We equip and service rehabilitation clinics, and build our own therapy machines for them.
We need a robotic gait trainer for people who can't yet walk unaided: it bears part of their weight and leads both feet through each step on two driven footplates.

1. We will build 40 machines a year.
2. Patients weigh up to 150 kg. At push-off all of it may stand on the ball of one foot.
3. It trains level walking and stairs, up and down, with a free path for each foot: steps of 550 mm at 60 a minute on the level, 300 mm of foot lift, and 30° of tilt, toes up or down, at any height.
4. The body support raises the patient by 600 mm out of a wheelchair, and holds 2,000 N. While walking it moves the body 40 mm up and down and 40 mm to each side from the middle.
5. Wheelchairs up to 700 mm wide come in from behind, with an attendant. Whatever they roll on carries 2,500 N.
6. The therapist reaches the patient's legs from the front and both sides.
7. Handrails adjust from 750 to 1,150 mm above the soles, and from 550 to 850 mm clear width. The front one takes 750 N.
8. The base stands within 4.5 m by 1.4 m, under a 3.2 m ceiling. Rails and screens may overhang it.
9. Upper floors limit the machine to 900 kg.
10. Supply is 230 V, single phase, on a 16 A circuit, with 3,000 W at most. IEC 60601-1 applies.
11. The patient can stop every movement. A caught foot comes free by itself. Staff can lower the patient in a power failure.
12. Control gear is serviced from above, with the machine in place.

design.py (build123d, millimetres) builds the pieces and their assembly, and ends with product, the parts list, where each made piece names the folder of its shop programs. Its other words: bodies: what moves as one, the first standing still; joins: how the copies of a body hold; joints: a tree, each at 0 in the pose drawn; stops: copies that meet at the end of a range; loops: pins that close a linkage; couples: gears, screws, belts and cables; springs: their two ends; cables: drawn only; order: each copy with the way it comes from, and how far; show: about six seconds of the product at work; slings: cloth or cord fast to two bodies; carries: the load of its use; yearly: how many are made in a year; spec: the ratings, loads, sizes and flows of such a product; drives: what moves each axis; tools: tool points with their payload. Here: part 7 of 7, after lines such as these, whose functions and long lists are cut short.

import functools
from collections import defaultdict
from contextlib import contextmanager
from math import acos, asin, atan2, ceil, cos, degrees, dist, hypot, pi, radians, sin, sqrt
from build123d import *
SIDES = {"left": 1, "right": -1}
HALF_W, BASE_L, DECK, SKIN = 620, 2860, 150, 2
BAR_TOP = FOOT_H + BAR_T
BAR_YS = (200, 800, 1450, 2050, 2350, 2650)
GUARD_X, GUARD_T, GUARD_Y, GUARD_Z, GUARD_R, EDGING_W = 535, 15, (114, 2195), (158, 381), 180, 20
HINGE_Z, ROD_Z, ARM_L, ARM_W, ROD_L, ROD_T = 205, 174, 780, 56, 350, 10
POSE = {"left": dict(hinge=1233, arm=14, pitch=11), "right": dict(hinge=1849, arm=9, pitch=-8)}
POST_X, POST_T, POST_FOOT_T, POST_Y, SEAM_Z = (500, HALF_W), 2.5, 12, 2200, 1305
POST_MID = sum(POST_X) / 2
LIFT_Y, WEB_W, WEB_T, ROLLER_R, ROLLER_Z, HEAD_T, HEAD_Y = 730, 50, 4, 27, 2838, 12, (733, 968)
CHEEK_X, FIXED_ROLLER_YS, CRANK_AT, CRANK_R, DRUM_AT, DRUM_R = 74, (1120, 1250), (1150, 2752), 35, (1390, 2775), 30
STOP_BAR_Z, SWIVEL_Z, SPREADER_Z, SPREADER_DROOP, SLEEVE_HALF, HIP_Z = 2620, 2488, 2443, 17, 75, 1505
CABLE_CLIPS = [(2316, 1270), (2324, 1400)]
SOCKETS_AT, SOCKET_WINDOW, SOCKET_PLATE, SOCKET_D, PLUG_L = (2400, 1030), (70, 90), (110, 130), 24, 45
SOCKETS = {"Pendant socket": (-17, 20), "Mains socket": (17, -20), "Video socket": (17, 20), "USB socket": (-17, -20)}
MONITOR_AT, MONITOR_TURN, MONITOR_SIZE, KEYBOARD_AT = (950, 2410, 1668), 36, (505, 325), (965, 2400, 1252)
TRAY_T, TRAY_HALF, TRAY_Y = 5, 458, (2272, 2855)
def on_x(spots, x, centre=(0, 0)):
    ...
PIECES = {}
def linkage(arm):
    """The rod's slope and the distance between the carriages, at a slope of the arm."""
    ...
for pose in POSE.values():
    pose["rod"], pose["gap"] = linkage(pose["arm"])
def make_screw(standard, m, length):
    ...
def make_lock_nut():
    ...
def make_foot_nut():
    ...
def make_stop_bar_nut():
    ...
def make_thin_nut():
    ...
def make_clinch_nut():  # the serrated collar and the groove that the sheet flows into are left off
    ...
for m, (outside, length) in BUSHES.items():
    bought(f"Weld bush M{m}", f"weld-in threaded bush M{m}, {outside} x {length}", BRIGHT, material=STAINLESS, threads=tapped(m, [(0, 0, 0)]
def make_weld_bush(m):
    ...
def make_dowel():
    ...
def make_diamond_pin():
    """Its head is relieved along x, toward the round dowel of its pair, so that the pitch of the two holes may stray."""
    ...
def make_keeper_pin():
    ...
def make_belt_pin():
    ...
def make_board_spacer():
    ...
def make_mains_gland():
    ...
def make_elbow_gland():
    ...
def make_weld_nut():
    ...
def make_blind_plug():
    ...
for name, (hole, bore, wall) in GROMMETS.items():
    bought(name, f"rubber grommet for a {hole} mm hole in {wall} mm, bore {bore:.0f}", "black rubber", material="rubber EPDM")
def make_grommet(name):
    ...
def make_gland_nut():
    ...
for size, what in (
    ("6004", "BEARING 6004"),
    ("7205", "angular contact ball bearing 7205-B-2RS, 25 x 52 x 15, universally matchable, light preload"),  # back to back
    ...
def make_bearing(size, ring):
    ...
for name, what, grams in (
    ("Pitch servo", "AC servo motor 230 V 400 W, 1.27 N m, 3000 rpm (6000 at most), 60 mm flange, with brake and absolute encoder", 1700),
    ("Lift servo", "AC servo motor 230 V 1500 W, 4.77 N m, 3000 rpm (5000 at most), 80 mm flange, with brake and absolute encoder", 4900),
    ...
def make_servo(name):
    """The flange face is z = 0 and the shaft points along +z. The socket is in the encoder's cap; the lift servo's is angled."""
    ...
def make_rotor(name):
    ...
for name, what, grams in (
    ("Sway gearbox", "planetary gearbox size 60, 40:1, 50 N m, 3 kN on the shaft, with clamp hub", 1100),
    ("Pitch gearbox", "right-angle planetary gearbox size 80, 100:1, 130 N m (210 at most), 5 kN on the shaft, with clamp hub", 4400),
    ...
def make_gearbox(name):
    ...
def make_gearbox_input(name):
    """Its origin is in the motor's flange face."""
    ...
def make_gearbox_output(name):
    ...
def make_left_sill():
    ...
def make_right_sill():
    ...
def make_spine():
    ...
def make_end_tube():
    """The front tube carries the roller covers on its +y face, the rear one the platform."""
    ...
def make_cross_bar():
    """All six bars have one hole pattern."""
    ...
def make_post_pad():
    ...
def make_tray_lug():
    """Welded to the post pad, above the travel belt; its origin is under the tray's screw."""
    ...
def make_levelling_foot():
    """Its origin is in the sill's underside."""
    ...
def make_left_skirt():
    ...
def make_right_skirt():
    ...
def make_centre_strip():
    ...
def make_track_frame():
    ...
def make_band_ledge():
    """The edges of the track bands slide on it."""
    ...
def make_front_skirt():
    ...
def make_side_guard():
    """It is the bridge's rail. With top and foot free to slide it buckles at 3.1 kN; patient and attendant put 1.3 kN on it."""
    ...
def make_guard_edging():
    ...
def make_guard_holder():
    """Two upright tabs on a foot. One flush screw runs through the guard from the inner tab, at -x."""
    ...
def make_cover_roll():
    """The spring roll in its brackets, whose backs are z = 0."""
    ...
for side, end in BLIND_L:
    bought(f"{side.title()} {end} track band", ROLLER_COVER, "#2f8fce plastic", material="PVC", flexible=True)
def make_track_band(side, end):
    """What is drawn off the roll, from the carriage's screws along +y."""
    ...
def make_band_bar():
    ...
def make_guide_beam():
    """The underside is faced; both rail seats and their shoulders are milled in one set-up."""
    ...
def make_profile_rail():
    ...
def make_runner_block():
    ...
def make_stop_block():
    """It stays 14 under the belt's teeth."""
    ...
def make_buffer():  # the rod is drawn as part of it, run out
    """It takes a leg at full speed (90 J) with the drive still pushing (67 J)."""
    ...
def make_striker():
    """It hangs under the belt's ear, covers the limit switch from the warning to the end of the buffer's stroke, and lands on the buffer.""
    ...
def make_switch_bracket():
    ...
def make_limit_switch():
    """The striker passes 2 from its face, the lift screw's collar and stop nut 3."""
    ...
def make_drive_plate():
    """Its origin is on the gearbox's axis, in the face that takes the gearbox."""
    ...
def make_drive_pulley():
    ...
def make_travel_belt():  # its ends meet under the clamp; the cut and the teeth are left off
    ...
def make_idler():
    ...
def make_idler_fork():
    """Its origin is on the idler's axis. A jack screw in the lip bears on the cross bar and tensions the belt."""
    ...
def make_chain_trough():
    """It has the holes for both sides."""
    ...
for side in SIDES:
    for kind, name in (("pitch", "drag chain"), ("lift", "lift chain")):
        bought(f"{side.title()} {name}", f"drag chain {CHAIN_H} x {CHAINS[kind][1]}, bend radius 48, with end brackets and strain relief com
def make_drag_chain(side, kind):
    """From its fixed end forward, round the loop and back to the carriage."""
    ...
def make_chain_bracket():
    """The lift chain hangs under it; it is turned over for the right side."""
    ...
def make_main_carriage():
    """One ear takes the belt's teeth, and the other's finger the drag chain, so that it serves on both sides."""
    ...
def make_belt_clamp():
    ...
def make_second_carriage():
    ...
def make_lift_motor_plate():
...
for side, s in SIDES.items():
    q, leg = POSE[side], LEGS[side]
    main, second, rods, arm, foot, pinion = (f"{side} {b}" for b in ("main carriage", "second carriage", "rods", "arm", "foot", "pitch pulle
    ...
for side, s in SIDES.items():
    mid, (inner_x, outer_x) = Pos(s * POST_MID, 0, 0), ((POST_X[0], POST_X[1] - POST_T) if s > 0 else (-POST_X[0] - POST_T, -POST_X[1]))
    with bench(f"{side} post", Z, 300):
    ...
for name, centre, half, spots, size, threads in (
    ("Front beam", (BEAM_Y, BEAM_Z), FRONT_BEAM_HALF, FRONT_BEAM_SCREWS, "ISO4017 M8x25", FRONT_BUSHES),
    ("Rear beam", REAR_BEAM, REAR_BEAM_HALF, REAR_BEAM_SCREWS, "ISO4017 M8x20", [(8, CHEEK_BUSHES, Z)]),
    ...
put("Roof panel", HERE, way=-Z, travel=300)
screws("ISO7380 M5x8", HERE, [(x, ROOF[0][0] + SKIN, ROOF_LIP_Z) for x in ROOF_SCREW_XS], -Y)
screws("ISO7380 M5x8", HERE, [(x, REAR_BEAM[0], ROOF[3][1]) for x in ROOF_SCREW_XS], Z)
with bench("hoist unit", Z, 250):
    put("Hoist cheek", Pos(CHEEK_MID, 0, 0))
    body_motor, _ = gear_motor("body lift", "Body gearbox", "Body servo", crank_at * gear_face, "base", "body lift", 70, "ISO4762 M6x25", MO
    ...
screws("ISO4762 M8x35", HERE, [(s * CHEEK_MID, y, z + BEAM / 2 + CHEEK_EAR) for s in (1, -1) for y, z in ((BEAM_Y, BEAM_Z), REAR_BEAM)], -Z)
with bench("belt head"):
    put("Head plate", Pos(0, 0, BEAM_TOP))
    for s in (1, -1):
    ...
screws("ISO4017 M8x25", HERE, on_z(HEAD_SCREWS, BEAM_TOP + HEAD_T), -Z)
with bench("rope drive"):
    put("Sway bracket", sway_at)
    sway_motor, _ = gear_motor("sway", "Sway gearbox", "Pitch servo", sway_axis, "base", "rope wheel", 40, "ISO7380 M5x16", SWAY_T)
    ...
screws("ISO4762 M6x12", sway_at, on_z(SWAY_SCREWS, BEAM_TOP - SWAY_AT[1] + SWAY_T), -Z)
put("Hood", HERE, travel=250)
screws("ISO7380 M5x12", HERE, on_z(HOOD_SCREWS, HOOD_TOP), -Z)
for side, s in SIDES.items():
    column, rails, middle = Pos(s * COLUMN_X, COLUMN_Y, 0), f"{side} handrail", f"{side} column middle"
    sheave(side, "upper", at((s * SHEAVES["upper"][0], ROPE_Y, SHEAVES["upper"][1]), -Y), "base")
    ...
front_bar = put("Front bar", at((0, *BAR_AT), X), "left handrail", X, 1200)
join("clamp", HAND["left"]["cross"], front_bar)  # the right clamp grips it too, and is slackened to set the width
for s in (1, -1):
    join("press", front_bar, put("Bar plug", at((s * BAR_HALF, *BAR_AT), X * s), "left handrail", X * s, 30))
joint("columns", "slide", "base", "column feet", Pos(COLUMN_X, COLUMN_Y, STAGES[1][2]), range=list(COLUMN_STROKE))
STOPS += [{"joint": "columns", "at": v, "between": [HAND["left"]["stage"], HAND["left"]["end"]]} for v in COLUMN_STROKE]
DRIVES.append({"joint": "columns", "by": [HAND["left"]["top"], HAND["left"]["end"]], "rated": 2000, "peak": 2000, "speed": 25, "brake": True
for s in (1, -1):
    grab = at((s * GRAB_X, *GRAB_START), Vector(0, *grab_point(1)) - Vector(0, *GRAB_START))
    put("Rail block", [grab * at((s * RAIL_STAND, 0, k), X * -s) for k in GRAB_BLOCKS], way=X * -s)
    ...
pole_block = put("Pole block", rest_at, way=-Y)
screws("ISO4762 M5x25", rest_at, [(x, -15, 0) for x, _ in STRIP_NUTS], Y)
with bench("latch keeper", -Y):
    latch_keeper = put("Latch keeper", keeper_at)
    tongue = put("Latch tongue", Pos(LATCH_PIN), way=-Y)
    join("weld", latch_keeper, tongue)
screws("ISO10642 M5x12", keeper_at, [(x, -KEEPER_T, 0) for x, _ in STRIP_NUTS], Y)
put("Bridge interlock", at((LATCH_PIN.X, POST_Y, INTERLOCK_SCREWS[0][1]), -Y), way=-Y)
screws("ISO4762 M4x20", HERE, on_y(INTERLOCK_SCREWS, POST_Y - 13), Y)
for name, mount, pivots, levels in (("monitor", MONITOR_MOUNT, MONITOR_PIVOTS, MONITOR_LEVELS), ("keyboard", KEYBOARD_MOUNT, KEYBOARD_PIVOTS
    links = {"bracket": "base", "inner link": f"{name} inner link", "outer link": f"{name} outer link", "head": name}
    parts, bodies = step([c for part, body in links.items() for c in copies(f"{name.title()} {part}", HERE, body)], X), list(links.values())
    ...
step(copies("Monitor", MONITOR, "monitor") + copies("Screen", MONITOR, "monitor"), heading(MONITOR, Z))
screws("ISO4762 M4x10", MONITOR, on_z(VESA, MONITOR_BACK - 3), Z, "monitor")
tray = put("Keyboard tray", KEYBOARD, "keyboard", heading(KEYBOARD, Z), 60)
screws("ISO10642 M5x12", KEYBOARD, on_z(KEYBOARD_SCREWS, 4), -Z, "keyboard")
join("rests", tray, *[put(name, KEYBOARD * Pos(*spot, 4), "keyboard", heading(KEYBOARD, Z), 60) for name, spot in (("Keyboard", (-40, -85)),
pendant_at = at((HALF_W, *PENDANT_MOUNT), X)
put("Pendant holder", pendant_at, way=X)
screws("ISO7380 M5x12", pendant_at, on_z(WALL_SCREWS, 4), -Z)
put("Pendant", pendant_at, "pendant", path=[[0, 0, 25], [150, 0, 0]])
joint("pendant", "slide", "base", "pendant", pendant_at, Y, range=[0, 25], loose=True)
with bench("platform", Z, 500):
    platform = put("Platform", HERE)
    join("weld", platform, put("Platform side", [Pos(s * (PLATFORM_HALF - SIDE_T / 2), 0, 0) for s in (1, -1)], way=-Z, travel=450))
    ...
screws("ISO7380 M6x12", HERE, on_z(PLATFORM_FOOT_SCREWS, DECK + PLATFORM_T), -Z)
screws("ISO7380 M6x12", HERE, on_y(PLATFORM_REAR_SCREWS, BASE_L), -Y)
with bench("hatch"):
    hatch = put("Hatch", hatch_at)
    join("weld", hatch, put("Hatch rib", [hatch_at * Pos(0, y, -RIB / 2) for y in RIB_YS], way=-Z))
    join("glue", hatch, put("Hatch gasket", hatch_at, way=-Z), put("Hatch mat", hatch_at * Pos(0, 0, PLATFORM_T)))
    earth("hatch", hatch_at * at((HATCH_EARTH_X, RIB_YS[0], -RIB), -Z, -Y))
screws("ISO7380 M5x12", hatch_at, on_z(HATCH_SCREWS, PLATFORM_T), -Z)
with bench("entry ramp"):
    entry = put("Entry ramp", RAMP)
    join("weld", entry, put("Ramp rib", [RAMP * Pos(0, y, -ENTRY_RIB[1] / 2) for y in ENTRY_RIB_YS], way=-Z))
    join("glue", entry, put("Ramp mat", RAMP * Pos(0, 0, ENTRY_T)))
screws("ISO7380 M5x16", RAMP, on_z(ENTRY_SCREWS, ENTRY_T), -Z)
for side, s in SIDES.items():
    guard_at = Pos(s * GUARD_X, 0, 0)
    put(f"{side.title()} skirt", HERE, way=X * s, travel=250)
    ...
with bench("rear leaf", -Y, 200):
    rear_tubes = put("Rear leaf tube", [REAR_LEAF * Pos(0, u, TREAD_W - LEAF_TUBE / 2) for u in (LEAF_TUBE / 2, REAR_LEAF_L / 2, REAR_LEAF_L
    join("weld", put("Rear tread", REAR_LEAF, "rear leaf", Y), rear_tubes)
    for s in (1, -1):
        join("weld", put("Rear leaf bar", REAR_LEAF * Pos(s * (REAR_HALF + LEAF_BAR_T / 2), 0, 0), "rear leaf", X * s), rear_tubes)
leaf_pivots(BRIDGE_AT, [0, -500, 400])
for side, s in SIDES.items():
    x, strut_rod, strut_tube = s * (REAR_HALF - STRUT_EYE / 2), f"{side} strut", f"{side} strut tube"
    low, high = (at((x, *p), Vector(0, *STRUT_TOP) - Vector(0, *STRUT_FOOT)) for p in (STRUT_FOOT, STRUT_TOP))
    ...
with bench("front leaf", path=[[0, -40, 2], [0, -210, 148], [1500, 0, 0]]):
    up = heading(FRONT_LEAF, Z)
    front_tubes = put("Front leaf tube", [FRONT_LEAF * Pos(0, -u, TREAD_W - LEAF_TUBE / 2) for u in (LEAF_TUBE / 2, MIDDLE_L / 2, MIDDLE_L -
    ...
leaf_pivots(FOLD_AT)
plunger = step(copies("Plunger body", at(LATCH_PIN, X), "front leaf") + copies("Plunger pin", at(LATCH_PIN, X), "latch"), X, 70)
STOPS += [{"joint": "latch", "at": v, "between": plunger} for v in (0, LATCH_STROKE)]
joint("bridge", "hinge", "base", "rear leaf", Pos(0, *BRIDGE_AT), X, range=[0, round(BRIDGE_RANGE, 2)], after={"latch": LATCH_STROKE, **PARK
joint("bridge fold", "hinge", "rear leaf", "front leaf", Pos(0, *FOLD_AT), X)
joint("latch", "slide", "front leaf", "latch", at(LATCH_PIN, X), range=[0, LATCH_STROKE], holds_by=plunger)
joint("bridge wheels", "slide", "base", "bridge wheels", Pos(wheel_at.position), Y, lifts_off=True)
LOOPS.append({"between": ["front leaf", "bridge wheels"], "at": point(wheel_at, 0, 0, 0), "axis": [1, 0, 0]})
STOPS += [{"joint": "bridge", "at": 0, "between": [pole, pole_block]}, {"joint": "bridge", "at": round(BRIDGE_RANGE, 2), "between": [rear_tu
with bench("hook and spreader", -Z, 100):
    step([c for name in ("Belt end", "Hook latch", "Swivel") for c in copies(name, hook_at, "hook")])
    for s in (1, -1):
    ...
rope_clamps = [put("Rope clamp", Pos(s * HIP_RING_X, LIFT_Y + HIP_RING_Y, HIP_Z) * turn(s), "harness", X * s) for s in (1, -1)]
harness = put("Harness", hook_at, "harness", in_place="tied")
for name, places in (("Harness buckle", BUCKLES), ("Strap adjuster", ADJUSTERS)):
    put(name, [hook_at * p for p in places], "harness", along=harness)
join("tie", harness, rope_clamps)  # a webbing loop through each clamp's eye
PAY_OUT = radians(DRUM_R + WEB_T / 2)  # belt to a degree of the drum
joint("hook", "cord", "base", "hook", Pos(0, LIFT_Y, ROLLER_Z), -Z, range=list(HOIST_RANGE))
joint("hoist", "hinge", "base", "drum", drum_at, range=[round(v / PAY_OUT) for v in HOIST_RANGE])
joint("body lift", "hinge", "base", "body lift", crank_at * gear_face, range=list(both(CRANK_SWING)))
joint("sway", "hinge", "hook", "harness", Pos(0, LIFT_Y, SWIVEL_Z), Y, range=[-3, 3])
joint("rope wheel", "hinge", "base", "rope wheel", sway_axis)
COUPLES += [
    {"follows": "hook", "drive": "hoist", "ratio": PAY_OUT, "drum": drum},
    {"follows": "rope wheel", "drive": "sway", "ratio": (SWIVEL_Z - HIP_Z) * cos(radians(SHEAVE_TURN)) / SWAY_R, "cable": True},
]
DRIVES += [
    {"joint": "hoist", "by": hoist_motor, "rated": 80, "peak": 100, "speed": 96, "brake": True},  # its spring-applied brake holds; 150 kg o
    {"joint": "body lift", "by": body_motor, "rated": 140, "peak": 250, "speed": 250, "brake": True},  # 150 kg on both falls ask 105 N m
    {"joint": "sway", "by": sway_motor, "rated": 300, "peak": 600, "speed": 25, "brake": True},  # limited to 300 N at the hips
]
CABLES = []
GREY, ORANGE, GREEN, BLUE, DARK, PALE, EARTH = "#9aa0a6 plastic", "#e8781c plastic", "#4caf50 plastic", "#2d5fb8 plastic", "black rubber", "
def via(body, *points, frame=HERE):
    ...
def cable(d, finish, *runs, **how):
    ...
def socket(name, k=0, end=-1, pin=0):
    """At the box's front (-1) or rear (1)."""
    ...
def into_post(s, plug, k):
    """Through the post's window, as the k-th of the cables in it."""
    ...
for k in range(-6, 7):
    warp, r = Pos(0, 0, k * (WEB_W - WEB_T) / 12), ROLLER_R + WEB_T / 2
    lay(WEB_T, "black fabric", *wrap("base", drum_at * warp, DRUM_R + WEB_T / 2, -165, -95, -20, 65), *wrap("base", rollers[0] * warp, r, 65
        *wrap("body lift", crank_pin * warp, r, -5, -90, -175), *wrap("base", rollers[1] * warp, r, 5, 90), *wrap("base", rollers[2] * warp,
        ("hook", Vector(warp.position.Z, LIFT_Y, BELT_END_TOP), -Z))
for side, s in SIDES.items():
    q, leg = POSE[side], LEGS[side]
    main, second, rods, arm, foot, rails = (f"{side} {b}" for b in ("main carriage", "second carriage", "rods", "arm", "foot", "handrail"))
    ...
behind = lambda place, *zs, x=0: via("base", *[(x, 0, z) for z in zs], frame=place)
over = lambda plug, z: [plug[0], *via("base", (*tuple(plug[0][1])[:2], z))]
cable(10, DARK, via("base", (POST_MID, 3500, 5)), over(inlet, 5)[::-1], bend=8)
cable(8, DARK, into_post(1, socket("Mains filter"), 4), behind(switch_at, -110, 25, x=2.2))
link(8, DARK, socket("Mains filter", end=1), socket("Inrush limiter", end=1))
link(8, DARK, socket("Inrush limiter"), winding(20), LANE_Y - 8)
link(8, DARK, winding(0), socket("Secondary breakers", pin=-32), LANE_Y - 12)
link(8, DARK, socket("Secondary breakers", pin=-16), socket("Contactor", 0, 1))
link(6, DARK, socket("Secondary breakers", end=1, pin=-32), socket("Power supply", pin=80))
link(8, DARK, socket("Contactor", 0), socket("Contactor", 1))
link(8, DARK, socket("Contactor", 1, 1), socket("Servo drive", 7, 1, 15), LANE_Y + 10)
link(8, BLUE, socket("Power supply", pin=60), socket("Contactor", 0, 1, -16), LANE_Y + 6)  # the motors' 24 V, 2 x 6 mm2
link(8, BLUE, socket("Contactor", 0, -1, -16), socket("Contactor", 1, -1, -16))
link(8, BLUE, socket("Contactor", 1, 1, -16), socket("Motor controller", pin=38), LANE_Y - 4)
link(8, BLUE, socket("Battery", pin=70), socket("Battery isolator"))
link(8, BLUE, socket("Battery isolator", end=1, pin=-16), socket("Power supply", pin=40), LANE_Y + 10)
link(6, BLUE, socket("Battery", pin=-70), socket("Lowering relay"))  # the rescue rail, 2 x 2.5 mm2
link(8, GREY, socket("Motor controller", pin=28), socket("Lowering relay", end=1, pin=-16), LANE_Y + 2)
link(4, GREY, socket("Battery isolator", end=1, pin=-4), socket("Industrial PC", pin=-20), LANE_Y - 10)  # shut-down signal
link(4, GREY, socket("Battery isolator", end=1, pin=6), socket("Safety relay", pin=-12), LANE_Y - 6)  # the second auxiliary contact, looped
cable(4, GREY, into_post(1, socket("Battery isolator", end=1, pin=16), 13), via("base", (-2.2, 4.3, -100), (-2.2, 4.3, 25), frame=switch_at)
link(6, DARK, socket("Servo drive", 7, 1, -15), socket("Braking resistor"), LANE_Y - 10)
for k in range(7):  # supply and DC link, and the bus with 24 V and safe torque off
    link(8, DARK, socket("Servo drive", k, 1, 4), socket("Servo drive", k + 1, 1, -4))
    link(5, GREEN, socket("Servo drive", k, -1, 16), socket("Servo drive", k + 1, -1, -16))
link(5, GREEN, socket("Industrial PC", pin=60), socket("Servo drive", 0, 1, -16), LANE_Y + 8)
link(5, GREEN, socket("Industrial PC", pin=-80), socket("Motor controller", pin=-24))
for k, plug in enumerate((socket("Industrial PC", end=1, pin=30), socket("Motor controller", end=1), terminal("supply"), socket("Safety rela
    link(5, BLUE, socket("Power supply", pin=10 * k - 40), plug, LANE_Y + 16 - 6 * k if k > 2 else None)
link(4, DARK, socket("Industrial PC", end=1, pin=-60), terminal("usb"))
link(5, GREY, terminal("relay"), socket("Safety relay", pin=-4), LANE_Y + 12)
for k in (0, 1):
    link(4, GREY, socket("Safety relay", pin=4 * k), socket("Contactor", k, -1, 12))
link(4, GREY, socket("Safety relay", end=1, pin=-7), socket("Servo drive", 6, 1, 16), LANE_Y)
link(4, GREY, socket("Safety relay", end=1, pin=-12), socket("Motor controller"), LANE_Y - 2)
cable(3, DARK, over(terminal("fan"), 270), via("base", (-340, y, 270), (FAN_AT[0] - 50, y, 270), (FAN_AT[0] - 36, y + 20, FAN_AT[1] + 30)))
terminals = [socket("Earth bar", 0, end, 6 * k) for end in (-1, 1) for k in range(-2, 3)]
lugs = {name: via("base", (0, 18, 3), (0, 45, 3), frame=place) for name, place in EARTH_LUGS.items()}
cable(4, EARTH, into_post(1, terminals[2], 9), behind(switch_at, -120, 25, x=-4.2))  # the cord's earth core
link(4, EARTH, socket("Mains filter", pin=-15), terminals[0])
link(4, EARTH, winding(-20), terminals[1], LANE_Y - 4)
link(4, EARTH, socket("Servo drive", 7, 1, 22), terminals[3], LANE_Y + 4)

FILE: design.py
cable(4, EARTH, lugs["frame"], via("base", (TRAY_HALF + 5, BAR_YS[5] + 85, BAR_TOP + 3), (TRAY_HALF + 5, BAR_YS[5] + 85, 250)), over(terminals[4], 250)[::-1])
for name, k, z, *detour in (("left post", 9, 245), ("tray", 5, 200), ("right post", 6, 255, (-340, 2812, 255), (200, 2812, 255))):
    cable(4, EARTH, lugs[name], over(lugs[name][1:], z)[1:], via("base", *detour), over(terminals[k], z)[::-1])
cable(4, EARTH, lugs["platform"], over(terminals[8], lugs["platform"][1][1].Z - 10)[::-1])
cable(4, EARTH, lugs["hatch"], via("base", (250, 2570, 295), (250, 2690, 275)), over(terminals[7], 275)[::-1])  # with slack to lift it off

# ---- Reset button, bridge interlock, pendant and console
cable(4, DARK, into_post(1, socket("Safety relay", end=1, pin=12), 12), behind(reset_at, -60, 25))
x, z = POST_MID + INTERLOCK_HOLE[0], INTERLOCK_HOLE[1]
cable(4, DARK, into_post(1, socket("Safety relay", end=1, pin=7), 5), via("base", (x, POST_Y + 60, z), (x, POST_Y - 26, z), (x, POST_Y - 26, z + 26), (x, POST_Y - 8, INTERLOCK_SCREWS[0][1] - 10)))
at_socket = lambda name, *xs: via("base", *[on_x([SOCKETS[name]], HALF_W + SKIN + x, SOCKETS_AT)[0] for x in xs])
for k, d, name, plug in ((6, 5, "Pendant socket", socket("Motor controller", pin=7)), (15, 4, "Pendant socket", socket("Lowering relay", end=1, pin=-5)), (7, 6, "Mains socket", socket("Secondary breakers", pin=20)),
                         (8, 6, "Video socket", socket("Industrial PC", pin=-40)), (14, 4, "USB socket", socket("Industrial PC", pin=20))):
    cable(d, GREY, into_post(1, plug, k), at_socket(name, -75, -25))
COIL_ON_FLOOR = [(640, 2050), (830, 1900), (950, 2120), (800, 2290), (680, 2130), (820, 1960), (910, 2130), (790, 2250), (660, 2200)]
HANG_Y, HANGS = 2300, ([(683, 1050), (745, 666), (700, 385), (645, 60)], [(634, 80), (684, 200), (720, 510), (790, 900), (790, 1020)])
down, up = (via("base", *[(x, HANG_Y, z) for x, z in hang]) for hang in HANGS)
cable(6, GREY, via("pendant", *[(0, PENDANT_TAIL - drop, sum(PENDANT_Z) / 2) for drop in (0, 120)], frame=pendant_at), down,
      via("base", *[(x, y, 3 + n) for n, (x, y) in enumerate(COIL_ON_FLOOR)]), up, at_socket("Pendant socket", PLUG_L + 60, PLUG_L), bend=14)
screen = lambda x, drop: via("monitor", (x, -MONITOR_SIZE[1] / 2 + 45 - drop, MONITOR_BACK + 12), frame=MONITOR)

for k, name in enumerate(("Mains socket", "Video socket", "USB socket")):
    x, y = HALF_W + 8 + 7 * k, CABLE_CLIPS[0][0]
    cable(6 if k < 2 else 4, DARK, at_socket(name, PLUG_L, PLUG_L + 50), via("base", (HALF_W + 75, y + 20, 1110), (x, y - 6, 1200), (x, y + 14, 1480)), screen(-120 + 20 * k, 75), screen(-120 + 20 * k, 0), bend=8)
for k, (x, y) in enumerate(((-40, 65), (222, 31))):
    cable(4, DARK, via("keyboard", (x, y, 12), (x - 10, 120, 12), (x / 3 - 80, 135, -90), frame=KEYBOARD), via("keyboard inner link", (770, 2460, 1090 - 20 * k)), via("base", (700, 2490, 1310), (680, 2370, 1520)),
          screen(20 + 40 * k, 100 - 20 * k), screen(110 + 20 * k, 60), screen(110 + 20 * k, 0), bend=10)



def foot_to(side, y, z, pitch):
    """The three drives' values that put the foot axle at (y, z), toes up by the pitch."""
    q, arm = POSE[side], degrees(asin((z - HINGE_Z) / ARM_L))
    return {f"{side} travel": round(y + ARM_L * cos(radians(arm)) - q["hinge"]), f"{side} lift": round(q["gap"] - linkage(arm)[1]), f"{side} pitch": round(pitch - q["pitch"] - arm + q["arm"])}


WALK = [(775, 340, 0), (1050, 370, -22), (775, 450, -6), (500, 360, 12)]  # stance, toe off, swing, heel strike: a step of 550
STAIRS = [(760, 480, 0), (900, 350, -16), (760, 640, -10), (620, 620, 0)]  # a rise of 270
RISE = 25
SHOW = [{"move": {"columns": RISE, "hoist": round(-RISE / PAY_OUT)}, "seconds": 1, "steady": True}]
for stride, times in ((WALK, (0.6, 0.6)), (STAIRS, (1.4, 0.6))):
    for k, phase in enumerate(stride):
        bob = 12 if k % 2 == 0 else -6
        body = {"sway": (-2, 0, 2, 0)[k], "body lift": round(degrees(asin(bob / (2 * CRANK_R)))), "hoist": round(-(bob + RISE) / PAY_OUT)}  # the hook drawn here follows only the drum, which turns in the crank's place
        SHOW.append({"move": foot_to("left", *phase) | foot_to("right", *stride[k - 2]) | body, "seconds": times[k % 2]})

# The lowered bridge's wheels land here, with the patient in his chair and an attendant
GUARD_LOADS = [{"on": f"Side guard-{k}", "newtons": 1300, "way": [0, 0, -1], "at": [s * GUARD_X, 917, GUARD_Z[1]]} for k, s in enumerate(SIDES.values(), 1)]

if __name__ == "__main__":
    assembly = Compound(children=[
        *[place * make_cross_bar() for place in WHERE["Cross bar"]],  # Cross bar
        *[place * make_left_sill() for place in WHERE["Left sill"]],  # Left sill
        *[place * make_right_sill() for place in WHERE["Right sill"]],  # Right sill
        *[place * make_spine() for place in WHERE["Spine"]],  # Spine
        *[place * make_end_tube() for place in WHERE["End tube"]],  # End tube
        *[place * make_post_pad() for place in WHERE["Post pad"]],  # Post pad
        *[place * make_tray_lug() for place in WHERE["Tray lug"]],  # Tray lug
        *[place * make_weld_bush(6) for place in WHERE["Weld bush M6"]],  # Weld bush M6
        *[place * make_weld_bush(12) for place in WHERE["Weld bush M12"]],  # Weld bush M12
        *[place * make_levelling_foot() for place in WHERE["Levelling foot"]],  # Levelling foot
        *[place * make_foot_nut() for place in WHERE["Foot nut"]],  # Foot nut
        *[place * make_earth_lug() for place in WHERE["Earth lug"]],  # Earth lug
        *[place * make_screw("ISO7380", 5, 6) for place in WHERE["Button screw M5x6"]],  # Button screw M5x6
        *[place * make_chain_trough() for place in WHERE["Chain trough"]],  # Chain trough
        *[place * make_clinch_nut() for place in WHERE["Clinch nut"]],  # Clinch nut
        *[place * make_screw("ISO7380", 5, 12) for place in WHERE["Button screw M5x12"]],  # Button screw M5x12
        *[place * make_guide_beam() for place in WHERE["Guide beam"]],  # Guide beam
        *[place * make_profile_rail() for place in WHERE["Profile rail"]],  # Profile rail
        *[place * make_screw("ISO4762", 6, 25) for place in WHERE["Cap screw M6x25"]],  # Cap screw M6x25
        *[place * make_second_carriage() for place in WHERE["Second carriage"]],  # Second carriage
        *[place * make_thrust_block() for place in WHERE["Thrust block"]],  # Thrust block
        *[place * make_bearing("3203", "outer") for place in WHERE["Bearing 3203 outer ring"]],  # Bearing 3203 outer ring
        *[place * make_bearing("3203", "inner") for place in WHERE["Bearing 3203 inner ring"]],  # Bearing 3203 inner ring
        *[place * make_thrust_cap() for place in WHERE["Thrust cap"]],  # Thrust cap
        *[place * make_screw("ISO4762", 5, 16) for place in WHERE["Cap screw M5x16"]],  # Cap screw M5x16
        *[place * make_ball_screw() for place in WHERE["Ball screw"]],  # Ball screw
        *[place * make_ball_nut() for place in WHERE["Ball nut"]],  # Ball nut
        *[place * make_lift_buffer("Upper lift buffer") for place in WHERE["Upper lift buffer"]],  # Upper lift buffer
        *[place * make_stop_collar() for place in WHERE["Stop collar"]],  # Stop collar
        *[place * make_shaft_nut() for place in WHERE["Shaft nut"]],  # Shaft nut
        *[place * make_coupling() for place in WHERE["Coupling"]],  # Coupling
        *[place * make_dowel() for place in WHERE["Dowel"]],  # Dowel
        *[place * make_diamond_pin() for place in WHERE["Diamond pin"]],  # Diamond pin
        *[place * make_screw("ISO4762", 8, 30) for place in WHERE["Cap screw M8x30"]],  # Cap screw M8x30
        *[place * make_lift_motor_plate() for place in WHERE["Lift motor plate"]],  # Lift motor plate
        *[place * make_servo("Lift servo") for place in WHERE["Lift servo"]],  # Lift servo
        *[place * make_rotor("Lift servo") for place in WHERE["Lift servo rotor"]],  # Lift servo rotor
        *[place * make_screw("ISO4762", 5, 20) for place in WHERE["Cap screw M5x20"]],  # Cap screw M5x20
        *[place * make_runner_block() for place in WHERE["Runner block"]],  # Runner block
        *[place * make_screw("ISO4762", 6, 20) for place in WHERE["Cap screw M6x20"]],  # Cap screw M6x20
        *[place * make_main_carriage() for place in WHERE["Main carriage"]],  # Main carriage
        *[place * make_nut_block() for place in WHERE["Nut block"]],  # Nut block
        *[place * make_limit_switch() for place in WHERE["Limit switch"]],  # Limit switch
        *[place * make_screw("ISO4762", 3, 12) for place in WHERE["Cap screw M3x12"]],  # Cap screw M3x12
        *[place * make_striker() for place in WHERE["Striker"]],  # Striker
        *[place * make_hinge_fork() for place in WHERE["Hinge fork"]],  # Hinge fork
        *[place * make_flange_bush_25() for place in WHERE["Flange bush 25"]],  # Flange bush 25
        *[place * make_screw("ISO4762", 8, 25) for place in WHERE["Cap screw M8x25"]],  # Cap screw M8x25
        *[place * make_lift_buffer("Lower lift buffer") for place in WHERE["Lower lift buffer"]],  # Lower lift buffer
        *[place * make_stop_nut() for place in WHERE["Stop nut"]],  # Stop nut
        *[place * make_cap_25() for place in WHERE["Cap 25"]],  # Cap 25
        *[place * make_screw("ISO7380", 8, 20) for place in WHERE["Button screw M8x20"]],  # Button screw M8x20
        *[place * make_stop_block() for place in WHERE["Stop block"]],  # Stop block
        *[place * make_screw("ISO4762", 8, 35) for place in WHERE["Cap screw M8x35"]],  # Cap screw M8x35
        *[place * make_buffer() for place in WHERE["Buffer"]],  # Buffer
        *[place * make_switch_bracket() for place in WHERE["Switch bracket"]],  # Switch bracket
        *[place * make_screw("ISO4762", 3, 10) for place in WHERE["Cap screw M3x10"]],  # Cap screw M3x10
        *[place * make_screw("ISO4762", 5, 12) for place in WHERE["Cap screw M5x12"]],  # Cap screw M5x12
        *[place * make_screw("ISO4762", 8, 20) for place in WHERE["Cap screw M8x20"]],  # Cap screw M8x20
        *[place * make_idler_fork() for place in WHERE["Idler fork"]],  # Idler fork
        *[place * make_flange_bush_20() for place in WHERE["Flange bush 20"]],  # Flange bush 20
        *[place * make_idler() for place in WHERE["Idler"]],  # Idler
        *[place * make_bearing("6004", "outer") for place in WHERE["Bearing 6004 outer ring"]],  # Bearing 6004 outer ring
        *[place * make_bearing("6004", "inner") for place in WHERE["Bearing 6004 inner ring"]],  # Bearing 6004 inner ring
        *[place * make_spacer_20() for place in WHERE["Spacer 20"]],  # Spacer 20
        *[place * make_rod_pin() for place in WHERE["Rod pin"]],  # Rod pin
        *[place * make_cap_20() for place in WHERE["Cap 20"]],  # Cap 20
        *[place * make_screw("ISO4017", 8, 40) for place in WHERE["Hex bolt M8x40"]],  # Hex bolt M8x40
        *[place * make_thin_nut() for place in WHERE["Thin nut"]],  # Thin nut
        *[place * make_drive_plate() for place in WHERE["Drive plate"]],  # Drive plate
        *[place * make_gearbox("Travel gearbox") for place in WHERE["Travel gearbox"]],  # Travel gearbox
        *[place * make_gearbox_input("Travel gearbox") for place in WHERE["Travel gearbox input"]],  # Travel gearbox input
        *[place * make_gearbox_output("Travel gearbox") for place in WHERE["Travel gearbox output"]],  # Travel gearbox output
        *[place * make_servo("Travel servo") for place in WHERE["Travel servo"]],  # Travel servo
        *[place * make_rotor("Travel servo") for place in WHERE["Travel servo rotor"]],  # Travel servo rotor
        *[place * make_drive_pulley() for place in WHERE["Drive pulley"]],  # Drive pulley
        *[place * make_travel_belt() for place in WHERE["Travel belt"]],  # Travel belt
        *[place * make_belt_clamp() for place in WHERE["Belt clamp"]],  # Belt clamp
        *[place * make_screw("ISO10642", 6, 25) for place in WHERE["Countersunk screw M6x25"]],  # Countersunk screw M6x25
        *[place * make_screw("ISO10642", 6, 45) for place in WHERE["Countersunk screw M6x45"]],  # Countersunk screw M6x45
        *[place * make_chain_bracket() for place in WHERE["Chain bracket"]],  # Chain bracket
        *[place * make_drag_chain("left", "lift") for place in WHERE["Left lift chain"]],  # Left lift chain
        *[place * make_screw("ISO7380", 4, 8) for place in WHERE["Button screw M4x8"]],  # Button screw M4x8
        *[place * make_drag_chain("left", "pitch") for place in WHERE["Left drag chain"]],  # Left drag chain
        *[place * make_screw("ISO7380", 4, 6) for place in WHERE["Button screw M4x6"]],  # Button screw M4x6
        *[place * make_drag_chain("right", "lift") for place in WHERE["Right lift chain"]],  # Right lift chain
        *[place * make_drag_chain("right", "pitch") for place in WHERE["Right drag chain"]],  # Right drag chain
        *[place * make_control_tray() for place in WHERE["Control tray"]],  # Control tray
        *[place * make_box("Battery") for place in WHERE["Battery"]],  # Battery
        *[place * make_screw("ISO4762", 4, 6) for place in WHERE["Cap screw M4x6"]],  # Cap screw M4x6
        *[place * make_box("Battery isolator") for place in WHERE["Battery isolator"]],  # Battery isolator
        *[place * make_box("Lowering relay") for place in WHERE["Lowering relay"]],  # Lowering relay
        *[place * make_box("Power supply") for place in WHERE["Power supply"]],  # Power supply
        *[place * make_box("Mains filter") for place in WHERE["Mains filter"]],  # Mains filter
        *[place * make_box("Inrush limiter") for place in WHERE["Inrush limiter"]],  # Inrush limiter
        *[place * make_box("Secondary breakers") for place in WHERE["Secondary breakers"]],  # Secondary breakers
        *[place * make_box("Earth bar") for place in WHERE["Earth bar"]],  # Earth bar
        *[place * make_board_spacer() for place in WHERE["Board spacer"]],  # Board spacer
        *[place * make_interface_board() for place in WHERE["Interface board"]],  # Interface board
        *[place * make_screw("ISO4762", 3, 6) for place in WHERE["Cap screw M3x6"]],  # Cap screw M3x6
        *[place * make_screw("ISO7380", 4, 12) for place in WHERE["Button screw M4x12"]],  # Button screw M4x12
        *[place * make_transformer() for place in WHERE["Isolating transformer"]],  # Isolating transformer
        *[place * make_screw("ISO4762", 12, 140) for place in WHERE["Cap screw M12x140"]],  # Cap screw M12x140
        *[place * make_left_drive_tray() for place in WHERE["Left drive tray"]],  # Left drive tray
        *[place * make_box("Servo drive") for place in WHERE["Servo drive"]],  # Servo drive
        *[place * make_box("Contactor") for place in WHERE["Contactor"]],  # Contactor
        *[place * make_box("Safety relay") for place in WHERE["Safety relay"]],  # Safety relay
        *[place * make_box("Braking resistor") for place in WHERE["Braking resistor"]],  # Braking resistor
        *[place * make_screw("ISO7380", 4, 10) for place in WHERE["Button screw M4x10"]],  # Button screw M4x10
        *[place * make_right_drive_tray() for place in WHERE["Right drive tray"]],  # Right drive tray
        *[place * make_box("Industrial PC") for place in WHERE["Industrial PC"]],  # Industrial PC
        *[place * make_box("Motor controller") for place in WHERE["Motor controller"]],  # Motor controller
        *[place * make_cover_roll() for place in WHERE["Cover roll"]],  # Cover roll
        *[place * make_front_skirt() for place in WHERE["Front skirt"]],  # Front skirt
        *[place * make_centre_strip() for place in WHERE["Centre strip"]],  # Centre strip
        *[place * make_track_frame() for place in WHERE["Track frame"]],  # Track frame
        *[place * make_band_ledge() for place in WHERE["Band ledge"]],  # Band ledge
        *[place * make_band_bar() for place in WHERE["Band bar"]],  # Band bar
        *[place * make_track_band("left", "front") for place in WHERE["Left front track band"]],  # Left front track band
        *[place * make_screw("ISO7380", 5, 30) for place in WHERE["Button screw M5x30"]],  # Button screw M5x30
        *[place * make_track_band("left", "rear") for place in WHERE["Left rear track band"]],  # Left rear track band
        *[place * make_track_band("right", "front") for place in WHERE["Right front track band"]],  # Right front track band
        *[place * make_track_band("right", "rear") for place in WHERE["Right rear track band"]],  # Right rear track band
        *[place * make_rod_block() for place in WHERE["Rod block"]],  # Rod block
        *[place * make_outer_spacer_42() for place in WHERE["Outer spacer 42"]],  # Outer spacer 42
        *[place * make_screw("ISO4026", 6, 10) for place in WHERE["Set screw M6x10"]],  # Set screw M6x10
        *[place * make_lift_rod() for place in WHERE["Lift rod"]],  # Lift rod
        *[place * make_screw("ISO4762", 8, 70) for place in WHERE["Cap screw M8x70"]],  # Cap screw M8x70
        *[place * make_arm() for place in WHERE["Arm"]],  # Arm
        *[place * make_outer_spacer_52() for place in WHERE["Outer spacer 52"]],  # Outer spacer 52
        *[place * make_bearing("7205", "outer") for place in WHERE["Bearing 7205 outer ring"]],  # Bearing 7205 outer ring
        *[place * make_bearing("7205", "inner") for place in WHERE["Bearing 7205 inner ring"]],  # Bearing 7205 inner ring
        *[place * make_spacer_25() for place in WHERE["Spacer 25"]],  # Spacer 25
        *[place * make_foot_axle() for place in WHERE["Foot axle"]],  # Foot axle
        *[place * make_key("Pulley key") for place in WHERE["Pulley key"]],  # Pulley key
        *[place * make_axle_pulley() for place in WHERE["Axle pulley"]],  # Axle pulley
        *[place * make_pitch_motor_plate() for place in WHERE["Pitch motor plate"]],  # Pitch motor plate
        *[place * make_gearbox("Pitch gearbox") for place in WHERE["Pitch gearbox"]],  # Pitch gearbox
        *[place * make_gearbox_input("Pitch gearbox") for place in WHERE["Pitch gearbox input"]],  # Pitch gearbox input
        *[place * make_gearbox_output("Pitch gearbox") for place in WHERE["Pitch gearbox output"]],  # Pitch gearbox output
        *[place * make_servo("Pitch servo") for place in WHERE["Pitch servo"]],  # Pitch servo
        *[place * make_rotor("Pitch servo") for place in WHERE["Pitch servo rotor"]],  # Pitch servo rotor
        *[place * make_screw("ISO7380", 6, 20) for place in WHERE["Button screw M6x20"]],  # Button screw M6x20
        *[place * make_motor_pulley() for place in WHERE["Motor pulley"]],  # Motor pulley
        *[place * make_guard_spacer() for place in WHERE["Guard spacer"]],  # Guard spacer
        *[place * make_belt_guard() for place in WHERE["Belt guard"]],  # Belt guard
        *[place * make_screw("ISO7380", 5, 8) for place in WHERE["Button screw M5x8"]],  # Button screw M5x8
        *[place * make_key("Cradle key") for place in WHERE["Cradle key"]],  # Cradle key
        *[place * make_pitch_belt() for place in WHERE["Pitch belt"]],  # Pitch belt
        *[place * make_cover_post("inner") for place in WHERE["Inner cover post"]],  # Inner cover post
        *[place * make_cover_post("outer") for place in WHERE["Outer cover post"]],  # Outer cover post
        *[place * make_hinge_pin() for place in WHERE["Hinge pin"]],  # Hinge pin

        *[place * make_left_inner_cover() for place in WHERE["Left inner cover"]],  # Left inner cover
        *[place * make_gland_plate() for place in WHERE["Gland plate"]],  # Gland plate
        *[place * make_elbow_gland() for place in WHERE["Elbow gland"]],  # Elbow gland
        *[place * make_gland_nut() for place in WHERE["Gland nut"]],  # Gland nut
        *[place * make_left_outer_cover() for place in WHERE["Left outer cover"]],  # Left outer cover
        *[place * make_seam_band() for place in WHERE["Seam band"]],  # Seam band
        *[place * make_cradle() for place in WHERE["Cradle"]],  # Cradle
        *[place * make_load_cell() for place in WHERE["Load cell"]],  # Load cell
        *[place * make_screw("ISO4017", 10, 20) for place in WHERE["Hex bolt M10x20"]],  # Hex bolt M10x20
        *[place * make_sole_plate() for place in WHERE["Sole plate"]],  # Sole plate
        *[place * make_screw("ISO4762", 10, 16) for place in WHERE["Cap screw M10x16"]],  # Cap screw M10x16
        *[place * make_foot_board() for place in WHERE["Foot board"]],  # Foot board
        *[place * make_foot_box_wall() for place in WHERE["Foot box wall"]],  # Foot box wall
        *[place * make_foot_box_lid() for place in WHERE["Foot box lid"]],  # Foot box lid
        *[place * make_rest_pin() for place in WHERE["Rest pin"]],  # Rest pin
        *[place * make_screw("ISO4762", 4, 40) for place in WHERE["Cap screw M4x40"]],  # Cap screw M4x40
        *[place * make_release_sensor() for place in WHERE["Release sensor"]],  # Release sensor
        *[place * make_pot_magnet() for place in WHERE["Pot magnet"]],  # Pot magnet
        *[place * make_screw("ISO4762", 8, 40) for place in WHERE["Cap screw M8x40"]],  # Cap screw M8x40
        *[place * make_release_plate() for place in WHERE["Release plate"]],  # Release plate
        *[place * make_binding() for place in WHERE["Binding"]],  # Binding
        *[place * make_right_inner_cover() for place in WHERE["Right inner cover"]],  # Right inner cover
        *[place * make_right_outer_cover() for place in WHERE["Right outer cover"]],  # Right outer cover
        *[place * make_post_foot() for place in WHERE["Post foot"]],  # Post foot
        *[place * make_lower_inner_plate() for place in WHERE["Lower inner plate"]],  # Lower inner plate
        *[place * make_upper_inner_plate() for place in WHERE["Upper inner plate"]],  # Upper inner plate
        *[place * make_rear_nut_plate() for place in WHERE["Rear nut plate"]],  # Rear nut plate
        *[place * make_grab_nut_plate() for place in WHERE["Grab nut plate"]],  # Grab nut plate
        *[place * make_lower_front_strip() for place in WHERE["Lower front strip"]],  # Lower front strip
        *[place * make_switch_strip() for place in WHERE["Switch strip"]],  # Switch strip
        *[place * make_weld_nut_m5() for place in WHERE["Weld nut M5"]],  # Weld nut M5
        *[place * make_upper_front_strip() for place in WHERE["Upper front strip"]],  # Upper front strip
        *[place * make_upper_back_strip() for place in WHERE["Upper back strip"]],  # Upper back strip
        *[place * make_weld_nut() for place in WHERE["Weld nut"]],  # Weld nut
        *[place * make_console_nut_plate() for place in WHERE["Console nut plate"]],  # Console nut plate
        *[place * make_lower_outer_plate() for place in WHERE["Lower outer plate"]],  # Lower outer plate
        *[place * make_upper_outer_plate() for place in WHERE["Upper outer plate"]],  # Upper outer plate
        *[place * make_nose_plate() for place in WHERE["Nose plate"]],  # Nose plate
        *[place * make_top_tube() for place in WHERE["Top tube"]],  # Top tube
        *[place * make_front_nut_plate() for place in WHERE["Front nut plate"]],  # Front nut plate
        *[place * make_column_plate() for place in WHERE["Column plate"]],  # Column plate
        *[place * make_screw("ISO4762", 12, 35) for place in WHERE["Cap screw M12x35"]],  # Cap screw M12x35
        *[place * make_top_tube_plug() for place in WHERE["Top tube plug"]],  # Top tube plug
        *[place * make_blind_plug() for place in WHERE["Blind plug"]],  # Blind plug
        *[place * make_socket_plate() for place in WHERE["Socket plate"]],  # Socket plate
        *[place * make_socket() for place in WHERE["Pendant socket"]],  # Pendant socket
        *[place * make_socket_nut() for place in WHERE["Socket nut"]],  # Socket nut
        *[place * make_socket() for place in WHERE["Mains socket"]],  # Mains socket
        *[place * make_socket() for place in WHERE["Video socket"]],  # Video socket
        *[place * make_socket() for place in WHERE["USB socket"]],  # USB socket
        *[place * make_grommet("Grommet") for place in WHERE["Grommet"]],  # Grommet
        *[place * make_grommet("Post grommet") for place in WHERE["Post grommet"]],  # Post grommet
        *[place * make_grommet("Roof grommet") for place in WHERE["Roof grommet"]],  # Roof grommet
        *[place * make_grommet("Cord grommet") for place in WHERE["Cord grommet"]],  # Cord grommet
        *[place * make_grommet("Heel grommet") for place in WHERE["Heel grommet"]],  # Heel grommet
        *[place * make_main_switch() for place in WHERE["Main switch"]],  # Main switch
        *[place * make_reset_button() for place in WHERE["Reset button"]],  # Reset button
        *[place * make_mains_gland() for place in WHERE["Mains gland"]],  # Mains gland
        *[place * make_cable_clip() for place in WHERE["Cable clip"]],  # Cable clip
        *[place * make_lower_back_strip() for place in WHERE["Lower back strip"]],  # Lower back strip
        *[place * make_blank_plate() for place in WHERE["Blank plate"]],  # Blank plate
        *[place * make_front_beam() for place in WHERE["Front beam"]],  # Front beam
        *[place * make_weld_bush(8) for place in WHERE["Weld bush M8"]],  # Weld bush M8
        *[place * make_front_beam_plate() for place in WHERE["Front beam plate"]],  # Front beam plate
        *[place * make_screw("ISO4017", 8, 25) for place in WHERE["Hex bolt M8x25"]],  # Hex bolt M8x25
        *[place * make_rear_beam() for place in WHERE["Rear beam"]],  # Rear beam
        *[place * make_rear_beam_plate() for place in WHERE["Rear beam plate"]],  # Rear beam plate
        *[place * make_screw("ISO4017", 8, 20) for place in WHERE["Hex bolt M8x20"]],  # Hex bolt M8x20
        *[place * make_roof_panel() for place in WHERE["Roof panel"]],  # Roof panel
        *[place * make_hoist_cheek() for place in WHERE["Hoist cheek"]],  # Hoist cheek
        *[place * make_gearbox("Body gearbox") for place in WHERE["Body gearbox"]],  # Body gearbox
        *[place * make_gearbox_input("Body gearbox") for place in WHERE["Body gearbox input"]],  # Body gearbox input
        *[place * make_gearbox_output("Body gearbox") for place in WHERE["Body gearbox output"]],  # Body gearbox output
        *[place * make_servo("Body servo") for place in WHERE["Body servo"]],  # Body servo
        *[place * make_rotor("Body servo") for place in WHERE["Body servo rotor"]],  # Body servo rotor
        *[place * make_hoist_motor() for place in WHERE["Hoist motor"]],  # Hoist motor
        *[place * make_hoist_motor_shaft() for place in WHERE["Hoist motor shaft"]],  # Hoist motor shaft
        *[place * make_hoist_limit_switch() for place in WHERE["Hoist limit switch"]],  # Hoist limit switch
        *[place * make_crank_web() for place in WHERE["Crank web"]],  # Crank web
        *[place * make_belt_roller() for place in WHERE["Belt roller"]],  # Belt roller
        *[place * make_crank_tie() for place in WHERE["Crank tie"]],  # Crank tie
        *[place * make_stub_journal() for place in WHERE["Stub journal"]],  # Stub journal
        *[place * make_hoist_drum() for place in WHERE["Hoist drum"]],  # Hoist drum
        *[place * make_belt_pin() for place in WHERE["Belt pin"]],  # Belt pin
        *[place * make_screw("ISO4026", 6, 8) for place in WHERE["Set screw M6x8"]],  # Set screw M6x8
        *[place * make_bearing_flange() for place in WHERE["Bearing flange"]],  # Bearing flange
        *[place * make_roller_sleeve() for place in WHERE["Roller sleeve"]],  # Roller sleeve
        *[place * make_roller_pin() for place in WHERE["Roller pin"]],  # Roller pin
        *[place * make_load_pin() for place in WHERE["Load pin"]],  # Load pin
        *[place * make_pin_keeper() for place in WHERE["Pin keeper"]],  # Pin keeper
        *[place * make_head_plate() for place in WHERE["Head plate"]],  # Head plate
        *[place * make_roller_block() for place in WHERE["Roller block"]],  # Roller block
        *[place * make_lock_nut() for place in WHERE["Lock nut"]],  # Lock nut
        *[place * make_sway_bracket() for place in WHERE["Sway bracket"]],  # Sway bracket
        *[place * make_gearbox("Sway gearbox") for place in WHERE["Sway gearbox"]],  # Sway gearbox
        *[place * make_gearbox_input("Sway gearbox") for place in WHERE["Sway gearbox input"]],  # Sway gearbox input
        *[place * make_gearbox_output("Sway gearbox") for place in WHERE["Sway gearbox output"]],  # Sway gearbox output
        *[place * make_screw("ISO7380", 5, 16) for place in WHERE["Button screw M5x16"]],  # Button screw M5x16
        *[place * make_rope_wheel() for place in WHERE["Rope wheel"]],  # Rope wheel
        *[place * make_screw("ISO4026", 5, 10) for place in WHERE["Set screw M5x10"]],  # Set screw M5x10
        *[place * make_wheel_cap() for place in WHERE["Wheel cap"]],  # Wheel cap
        *[place * make_screw("ISO4762", 6, 12) for place in WHERE["Cap screw M6x12"]],  # Cap screw M6x12
        *[place * make_hood() for place in WHERE["Hood"]],  # Hood
        *[place * make_sheave("upper") for place in WHERE["Upper sheave"]],  # Upper sheave
        *[place * make_sheave_hub() for place in WHERE["Upper sheave hub"]],  # Upper sheave hub
        *[place * make_column_top_stage() for place in WHERE["Column top stage"]],  # Column top stage
        *[place * make_wiper(0) for place in WHERE["Upper wiper"]],  # Upper wiper
        *[place * make_column_middle_stage() for place in WHERE["Column middle stage"]],  # Column middle stage
        *[place * make_wiper(1) for place in WHERE["Lower wiper"]],  # Lower wiper
        *[place * make_column_end_stage() for place in WHERE["Column end stage"]],  # Column end stage
        *[place * make_screw("ISO4017", 8, 30) for place in WHERE["Hex bolt M8x30"]],  # Hex bolt M8x30
        *[place * make_column_foot() for place in WHERE["Column foot"]],  # Column foot
        *[place * make_sheave_post() for place in WHERE["Sheave post"]],  # Sheave post
        *[place * make_keeper_pin() for place in WHERE["Keeper pin"]],  # Keeper pin
        *[place * make_sheave("lower") for place in WHERE["Lower sheave"]],  # Lower sheave
        *[place * make_sheave_hub() for place in WHERE["Lower sheave hub"]],  # Lower sheave hub
        *[place * make_screw("ISO10642", 8, 30) for place in WHERE["Countersunk screw M8x30"]],  # Countersunk screw M8x30
        *[place * make_slide_pad() for place in WHERE["Slide pad"]],  # Slide pad
        *[place * make_side_tube() for place in WHERE["Side tube"]],  # Side tube
        *[place * make_arm_tube() for place in WHERE["Arm tube"]],  # Arm tube
        *[place * make_arm_end_plate() for place in WHERE["Arm end plate"]],  # Arm end plate
        *[place * make_spacer_sleeve() for place in WHERE["Spacer sleeve"]],  # Spacer sleeve
        *[place * make_weld_bush(4) for place in WHERE["Weld bush M4"]],  # Weld bush M4
        *[place * make_end_block() for place in WHERE["End block"]],  # End block
        *[place * make_rail_block() for place in WHERE["Rail block"]],  # Rail block
        *[place * make_side_rail() for place in WHERE["Side rail"]],  # Side rail
        *[place * make_screw("ISO4762", 8, 90) for place in WHERE["Cap screw M8x90"]],  # Cap screw M8x90
        *[place * make_side_tube_plug() for place in WHERE["Side tube plug"]],  # Side tube plug
        *[place * make_cross_clamp() for place in WHERE["Cross clamp"]],  # Cross clamp
        *[place * make_screw("ISO4762", 6, 35) for place in WHERE["Cap screw M6x35"]],  # Cap screw M6x35
        *[place * make_ball_plug() for place in WHERE["Ball plug"]],  # Ball plug
        *[place * make_stop_box() for place in WHERE["Stop box"]],  # Stop box
        *[place * make_stop_lid() for place in WHERE["Stop lid"]],  # Stop lid
        *[place * make_stop_button() for place in WHERE["Stop button"]],  # Stop button
        *[place * make_clamp_plate() for place in WHERE["Clamp plate"]],  # Clamp plate
        *[place * make_shoulder_screw(80) for place in WHERE["Shoulder screw 80"]],  # Shoulder screw 80
        *[place * make_clamp_lever() for place in WHERE["Clamp lever"]],  # Clamp lever
        *[place * make_lock_lever() for place in WHERE["Lock lever"]],  # Lock lever
        *[place * make_cord_clip() for place in WHERE["Cord clip"]],  # Cord clip
        *[place * make_coiled_cord() for place in WHERE["Coiled cord"]],  # Coiled cord
        *[place * make_front_bar() for place in WHERE["Front bar"]],  # Front bar
        *[place * make_bar_plug() for place in WHERE["Bar plug"]],  # Bar plug
        *[place * make_grab_rail() for place in WHERE["Grab rail"]],  # Grab rail
        *[place * make_rail_sleeve() for place in WHERE["Rail sleeve"]],  # Rail sleeve
        *[place * make_screw("ISO4762", 8, 100) for place in WHERE["Cap screw M8x100"]],  # Cap screw M8x100
        *[place * make_pole_block() for place in WHERE["Pole block"]],  # Pole block
        *[place * make_screw("ISO4762", 5, 25) for place in WHERE["Cap screw M5x25"]],  # Cap screw M5x25
        *[place * make_latch_keeper() for place in WHERE["Latch keeper"]],  # Latch keeper
        *[place * make_latch_tongue() for place in WHERE["Latch tongue"]],  # Latch tongue
        *[place * make_screw("ISO10642", 5, 12) for place in WHERE["Countersunk screw M5x12"]],  # Countersunk screw M5x12
        *[place * make_bridge_interlock() for place in WHERE["Bridge interlock"]],  # Bridge interlock
        *[place * make_screw("ISO4762", 4, 20) for place in WHERE["Cap screw M4x20"]],  # Cap screw M4x20
        *[place * make_monitor_bracket() for place in WHERE["Monitor bracket"]],  # Monitor bracket
        *[place * make_monitor_inner_link() for place in WHERE["Monitor inner link"]],  # Monitor inner link
        *[place * make_monitor_outer_link() for place in WHERE["Monitor outer link"]],  # Monitor outer link
        *[place * make_monitor_head() for place in WHERE["Monitor head"]],  # Monitor head
        *[place * make_keyboard_bracket() for place in WHERE["Keyboard bracket"]],  # Keyboard bracket
        *[place * make_keyboard_inner_link() for place in WHERE["Keyboard inner link"]],  # Keyboard inner link
        *[place * make_keyboard_outer_link() for place in WHERE["Keyboard outer link"]],  # Keyboard outer link
        *[place * make_keyboard_head() for place in WHERE["Keyboard head"]],  # Keyboard head
        *[place * make_monitor() for place in WHERE["Monitor"]],  # Monitor
        *[place * make_screen() for place in WHERE["Screen"]],  # Screen
        *[place * make_screw("ISO4762", 4, 10) for place in WHERE["Cap screw M4x10"]],  # Cap screw M4x10
        *[place * make_keyboard_tray() for place in WHERE["Keyboard tray"]],  # Keyboard tray
        *[place * make_keyboard() for place in WHERE["Keyboard"]],  # Keyboard
        *[place * make_mouse() for place in WHERE["Mouse"]],  # Mouse
        *[place * make_pendant_holder() for place in WHERE["Pendant holder"]],  # Pendant holder
        *[place * make_pendant() for place in WHERE["Pendant"]],  # Pendant
        *[place * make_platform() for place in WHERE["Platform"]],  # Platform
        *[place * make_platform_side() for place in WHERE["Platform side"]],  # Platform side
        *[place * make_strut_lug() for place in WHERE["Strut lug"]],  # Strut lug
        *[place * make_bridge_lug() for place in WHERE["Bridge lug"]],  # Bridge lug
        *[place * make_fan() for place in WHERE["Fan"]],  # Fan
        *[place * make_screw("ISO7380", 6, 12) for place in WHERE["Button screw M6x12"]],  # Button screw M6x12
        *[place * make_hatch() for place in WHERE["Hatch"]],  # Hatch
        *[place * make_hatch_rib() for place in WHERE["Hatch rib"]],  # Hatch rib
        *[place * make_hatch_gasket() for place in WHERE["Hatch gasket"]],  # Hatch gasket
        *[place * make_hatch_mat() for place in WHERE["Hatch mat"]],  # Hatch mat
        *[place * make_entry_ramp() for place in WHERE["Entry ramp"]],  # Entry ramp
        *[place * make_ramp_rib() for place in WHERE["Ramp rib"]],  # Ramp rib
        *[place * make_ramp_mat() for place in WHERE["Ramp mat"]],  # Ramp mat
        *[place * make_left_skirt() for place in WHERE["Left skirt"]],  # Left skirt
        *[place * make_guard_holder() for place in WHERE["Guard holder"]],  # Guard holder

        *[place * make_screw("ISO7380", 6, 16) for place in WHERE["Button screw M6x16"]],  # Button screw M6x16
        *[place * make_side_guard() for place in WHERE["Side guard"]],  # Side guard
        *[place * make_guard_edging() for place in WHERE["Guard edging"]],  # Guard edging
        *[place * make_screw("ISO10642", 6, 30) for place in WHERE["Countersunk screw M6x30"]],  # Countersunk screw M6x30
        *[place * make_right_skirt() for place in WHERE["Right skirt"]],  # Right skirt
        *[place * make_rear_leaf_tube() for place in WHERE["Rear leaf tube"]],  # Rear leaf tube
        *[place * make_rear_tread() for place in WHERE["Rear tread"]],  # Rear tread
        *[place * make_rear_leaf_bar() for place in WHERE["Rear leaf bar"]],  # Rear leaf bar
        *[place * make_shoulder_screw(20) for place in WHERE["Shoulder screw 20"]],  # Shoulder screw 20
        *[place * make_strut_rod() for place in WHERE["Strut rod"]],  # Strut rod
        *[place * make_strut_tube() for place in WHERE["Strut tube"]],  # Strut tube
        *[place * make_shoulder_screw(12) for place in WHERE["Shoulder screw 12"]],  # Shoulder screw 12
        *[place * make_front_leaf_tube() for place in WHERE["Front leaf tube"]],  # Front leaf tube
        *[place * make_front_leaf_bar() for place in WHERE["Front leaf bar"]],  # Front leaf bar
        *[place * make_bridge_handle() for place in WHERE["Bridge handle"]],  # Bridge handle
        *[place * make_wheel_axle() for place in WHERE["Wheel axle"]],  # Wheel axle
        *[place * make_wheel_strut() for place in WHERE["Wheel strut"]],  # Wheel strut
        *[place * make_wheel_gusset() for place in WHERE["Wheel gusset"]],  # Wheel gusset
        *[place * make_wheel_beam() for place in WHERE["Wheel beam"]],  # Wheel beam
        *[place * make_upper_latch_stay() for place in WHERE["Upper latch stay"]],  # Upper latch stay
        *[place * make_lower_latch_stay() for place in WHERE["Lower latch stay"]],  # Lower latch stay
        *[place * make_bridge_stub() for place in WHERE["Bridge stub"]],  # Bridge stub
        *[place * make_bridge_pole() for place in WHERE["Bridge pole"]],  # Bridge pole
        *[place * make_stay_nut() for place in WHERE["Stay nut"]],  # Stay nut
        *[place * make_stay_spacer() for place in WHERE["Stay spacer"]],  # Stay spacer
        *[place * make_latch_block() for place in WHERE["Latch block"]],  # Latch block
        *[place * make_screw("ISO4762", 6, 16) for place in WHERE["Cap screw M6x16"]],  # Cap screw M6x16
        *[place * make_middle_lane() for place in WHERE["Middle lane"]],  # Middle lane
        *[place * make_screw("ISO7380", 5, 6) for place in WHERE["Black screw M5x6"]],  # Black screw M5x6
        *[place * make_middle_mat() for place in WHERE["Middle mat"]],  # Middle mat
        *[place * make_side_lane() for place in WHERE["Side lane"]],  # Side lane
        *[place * make_lane_mat() for place in WHERE["Lane mat"]],  # Lane mat
        *[place * make_handle_grip() for place in WHERE["Handle grip"]],  # Handle grip
        *[place * make_bridge_wheel() for place in WHERE["Bridge wheel"]],  # Bridge wheel
        *[place * make_shoulder_screw(30) for place in WHERE["Shoulder screw 30"]],  # Shoulder screw 30
        *[place * make_plunger_body() for place in WHERE["Plunger body"]],  # Plunger body
        *[place * make_plunger_pin() for place in WHERE["Plunger pin"]],  # Plunger pin
        *[place * make_belt_end() for place in WHERE["Belt end"]],  # Belt end
        *[place * make_hook_latch() for place in WHERE["Hook latch"]],  # Hook latch
        *[place * make_swivel() for place in WHERE["Swivel"]],  # Swivel
        *[place * make_stop_bar() for place in WHERE["Stop bar"]],  # Stop bar
        *[place * make_screw("ISO4017", 6, 35) for place in WHERE["Hex bolt M6x35"]],  # Hex bolt M6x35
        *[place * make_stop_bar_nut() for place in WHERE["Stop bar nut"]],  # Stop bar nut
        *[place * make_spreader_sleeve() for place in WHERE["Spreader sleeve"]],  # Spreader sleeve
        *[place * make_spreader_lug() for place in WHERE["Spreader lug"]],  # Spreader lug
        *[place * make_spreader_arm() for place in WHERE["Spreader arm"]],  # Spreader arm
        *[place * make_spreader_disc() for place in WHERE["Spreader disc"]],  # Spreader disc
        *[place * make_spreader_hook() for place in WHERE["Spreader hook"]],  # Spreader hook
        *[place * make_hook_keeper() for place in WHERE["Hook keeper"]],  # Hook keeper
        *[place * make_rope_clamp() for place in WHERE["Rope clamp"]],  # Rope clamp
        *[place * make_harness() for place in WHERE["Harness"]],  # Harness
        *[place * make_harness_buckle() for place in WHERE["Harness buckle"]],  # Harness buckle
        *[place * make_strap_adjuster() for place in WHERE["Strap adjuster"]],  # Strap adjuster
    ])

product = {
    "name": "End-effector gait trainer",
    "yearly": 40,
    "pieces": PIECES,
    "bodies": BODIES,
    "joins": JOINS,
    "joints": JOINTS,
    "stops": STOPS,
    "loops": LOOPS,
    "couples": COUPLES,
    "springs": SPRINGS,
    "slings": SLINGS,
    "drives": DRIVES,
    # at push-off one plate takes the whole patient, on the ball of the foot
    "tools": [{"on": leg["plate"], "at": leg["sole"], "payload_kg": 150} for leg in LEGS.values()] + [{"on": sleeve, "at": [0, LIFT_Y, SPREADER_Z], "payload_kg": 150}],
    "carries": [{"on": [copy], "newtons": load} for copy, load in (*[(leg["plate"], 1500) for leg in LEGS.values()], (sleeve, 2000), (front_bar, 750), (entry, 2500), (hatch, 2500))],
    "cables": CABLES,
    "order": ORDER[0],
    "show": SHOW,
    "spec": {"size": [None, 4060, None], "grams": 900000, "volts": 230, "watts": 3000, "loads": GUARD_LOADS},
}
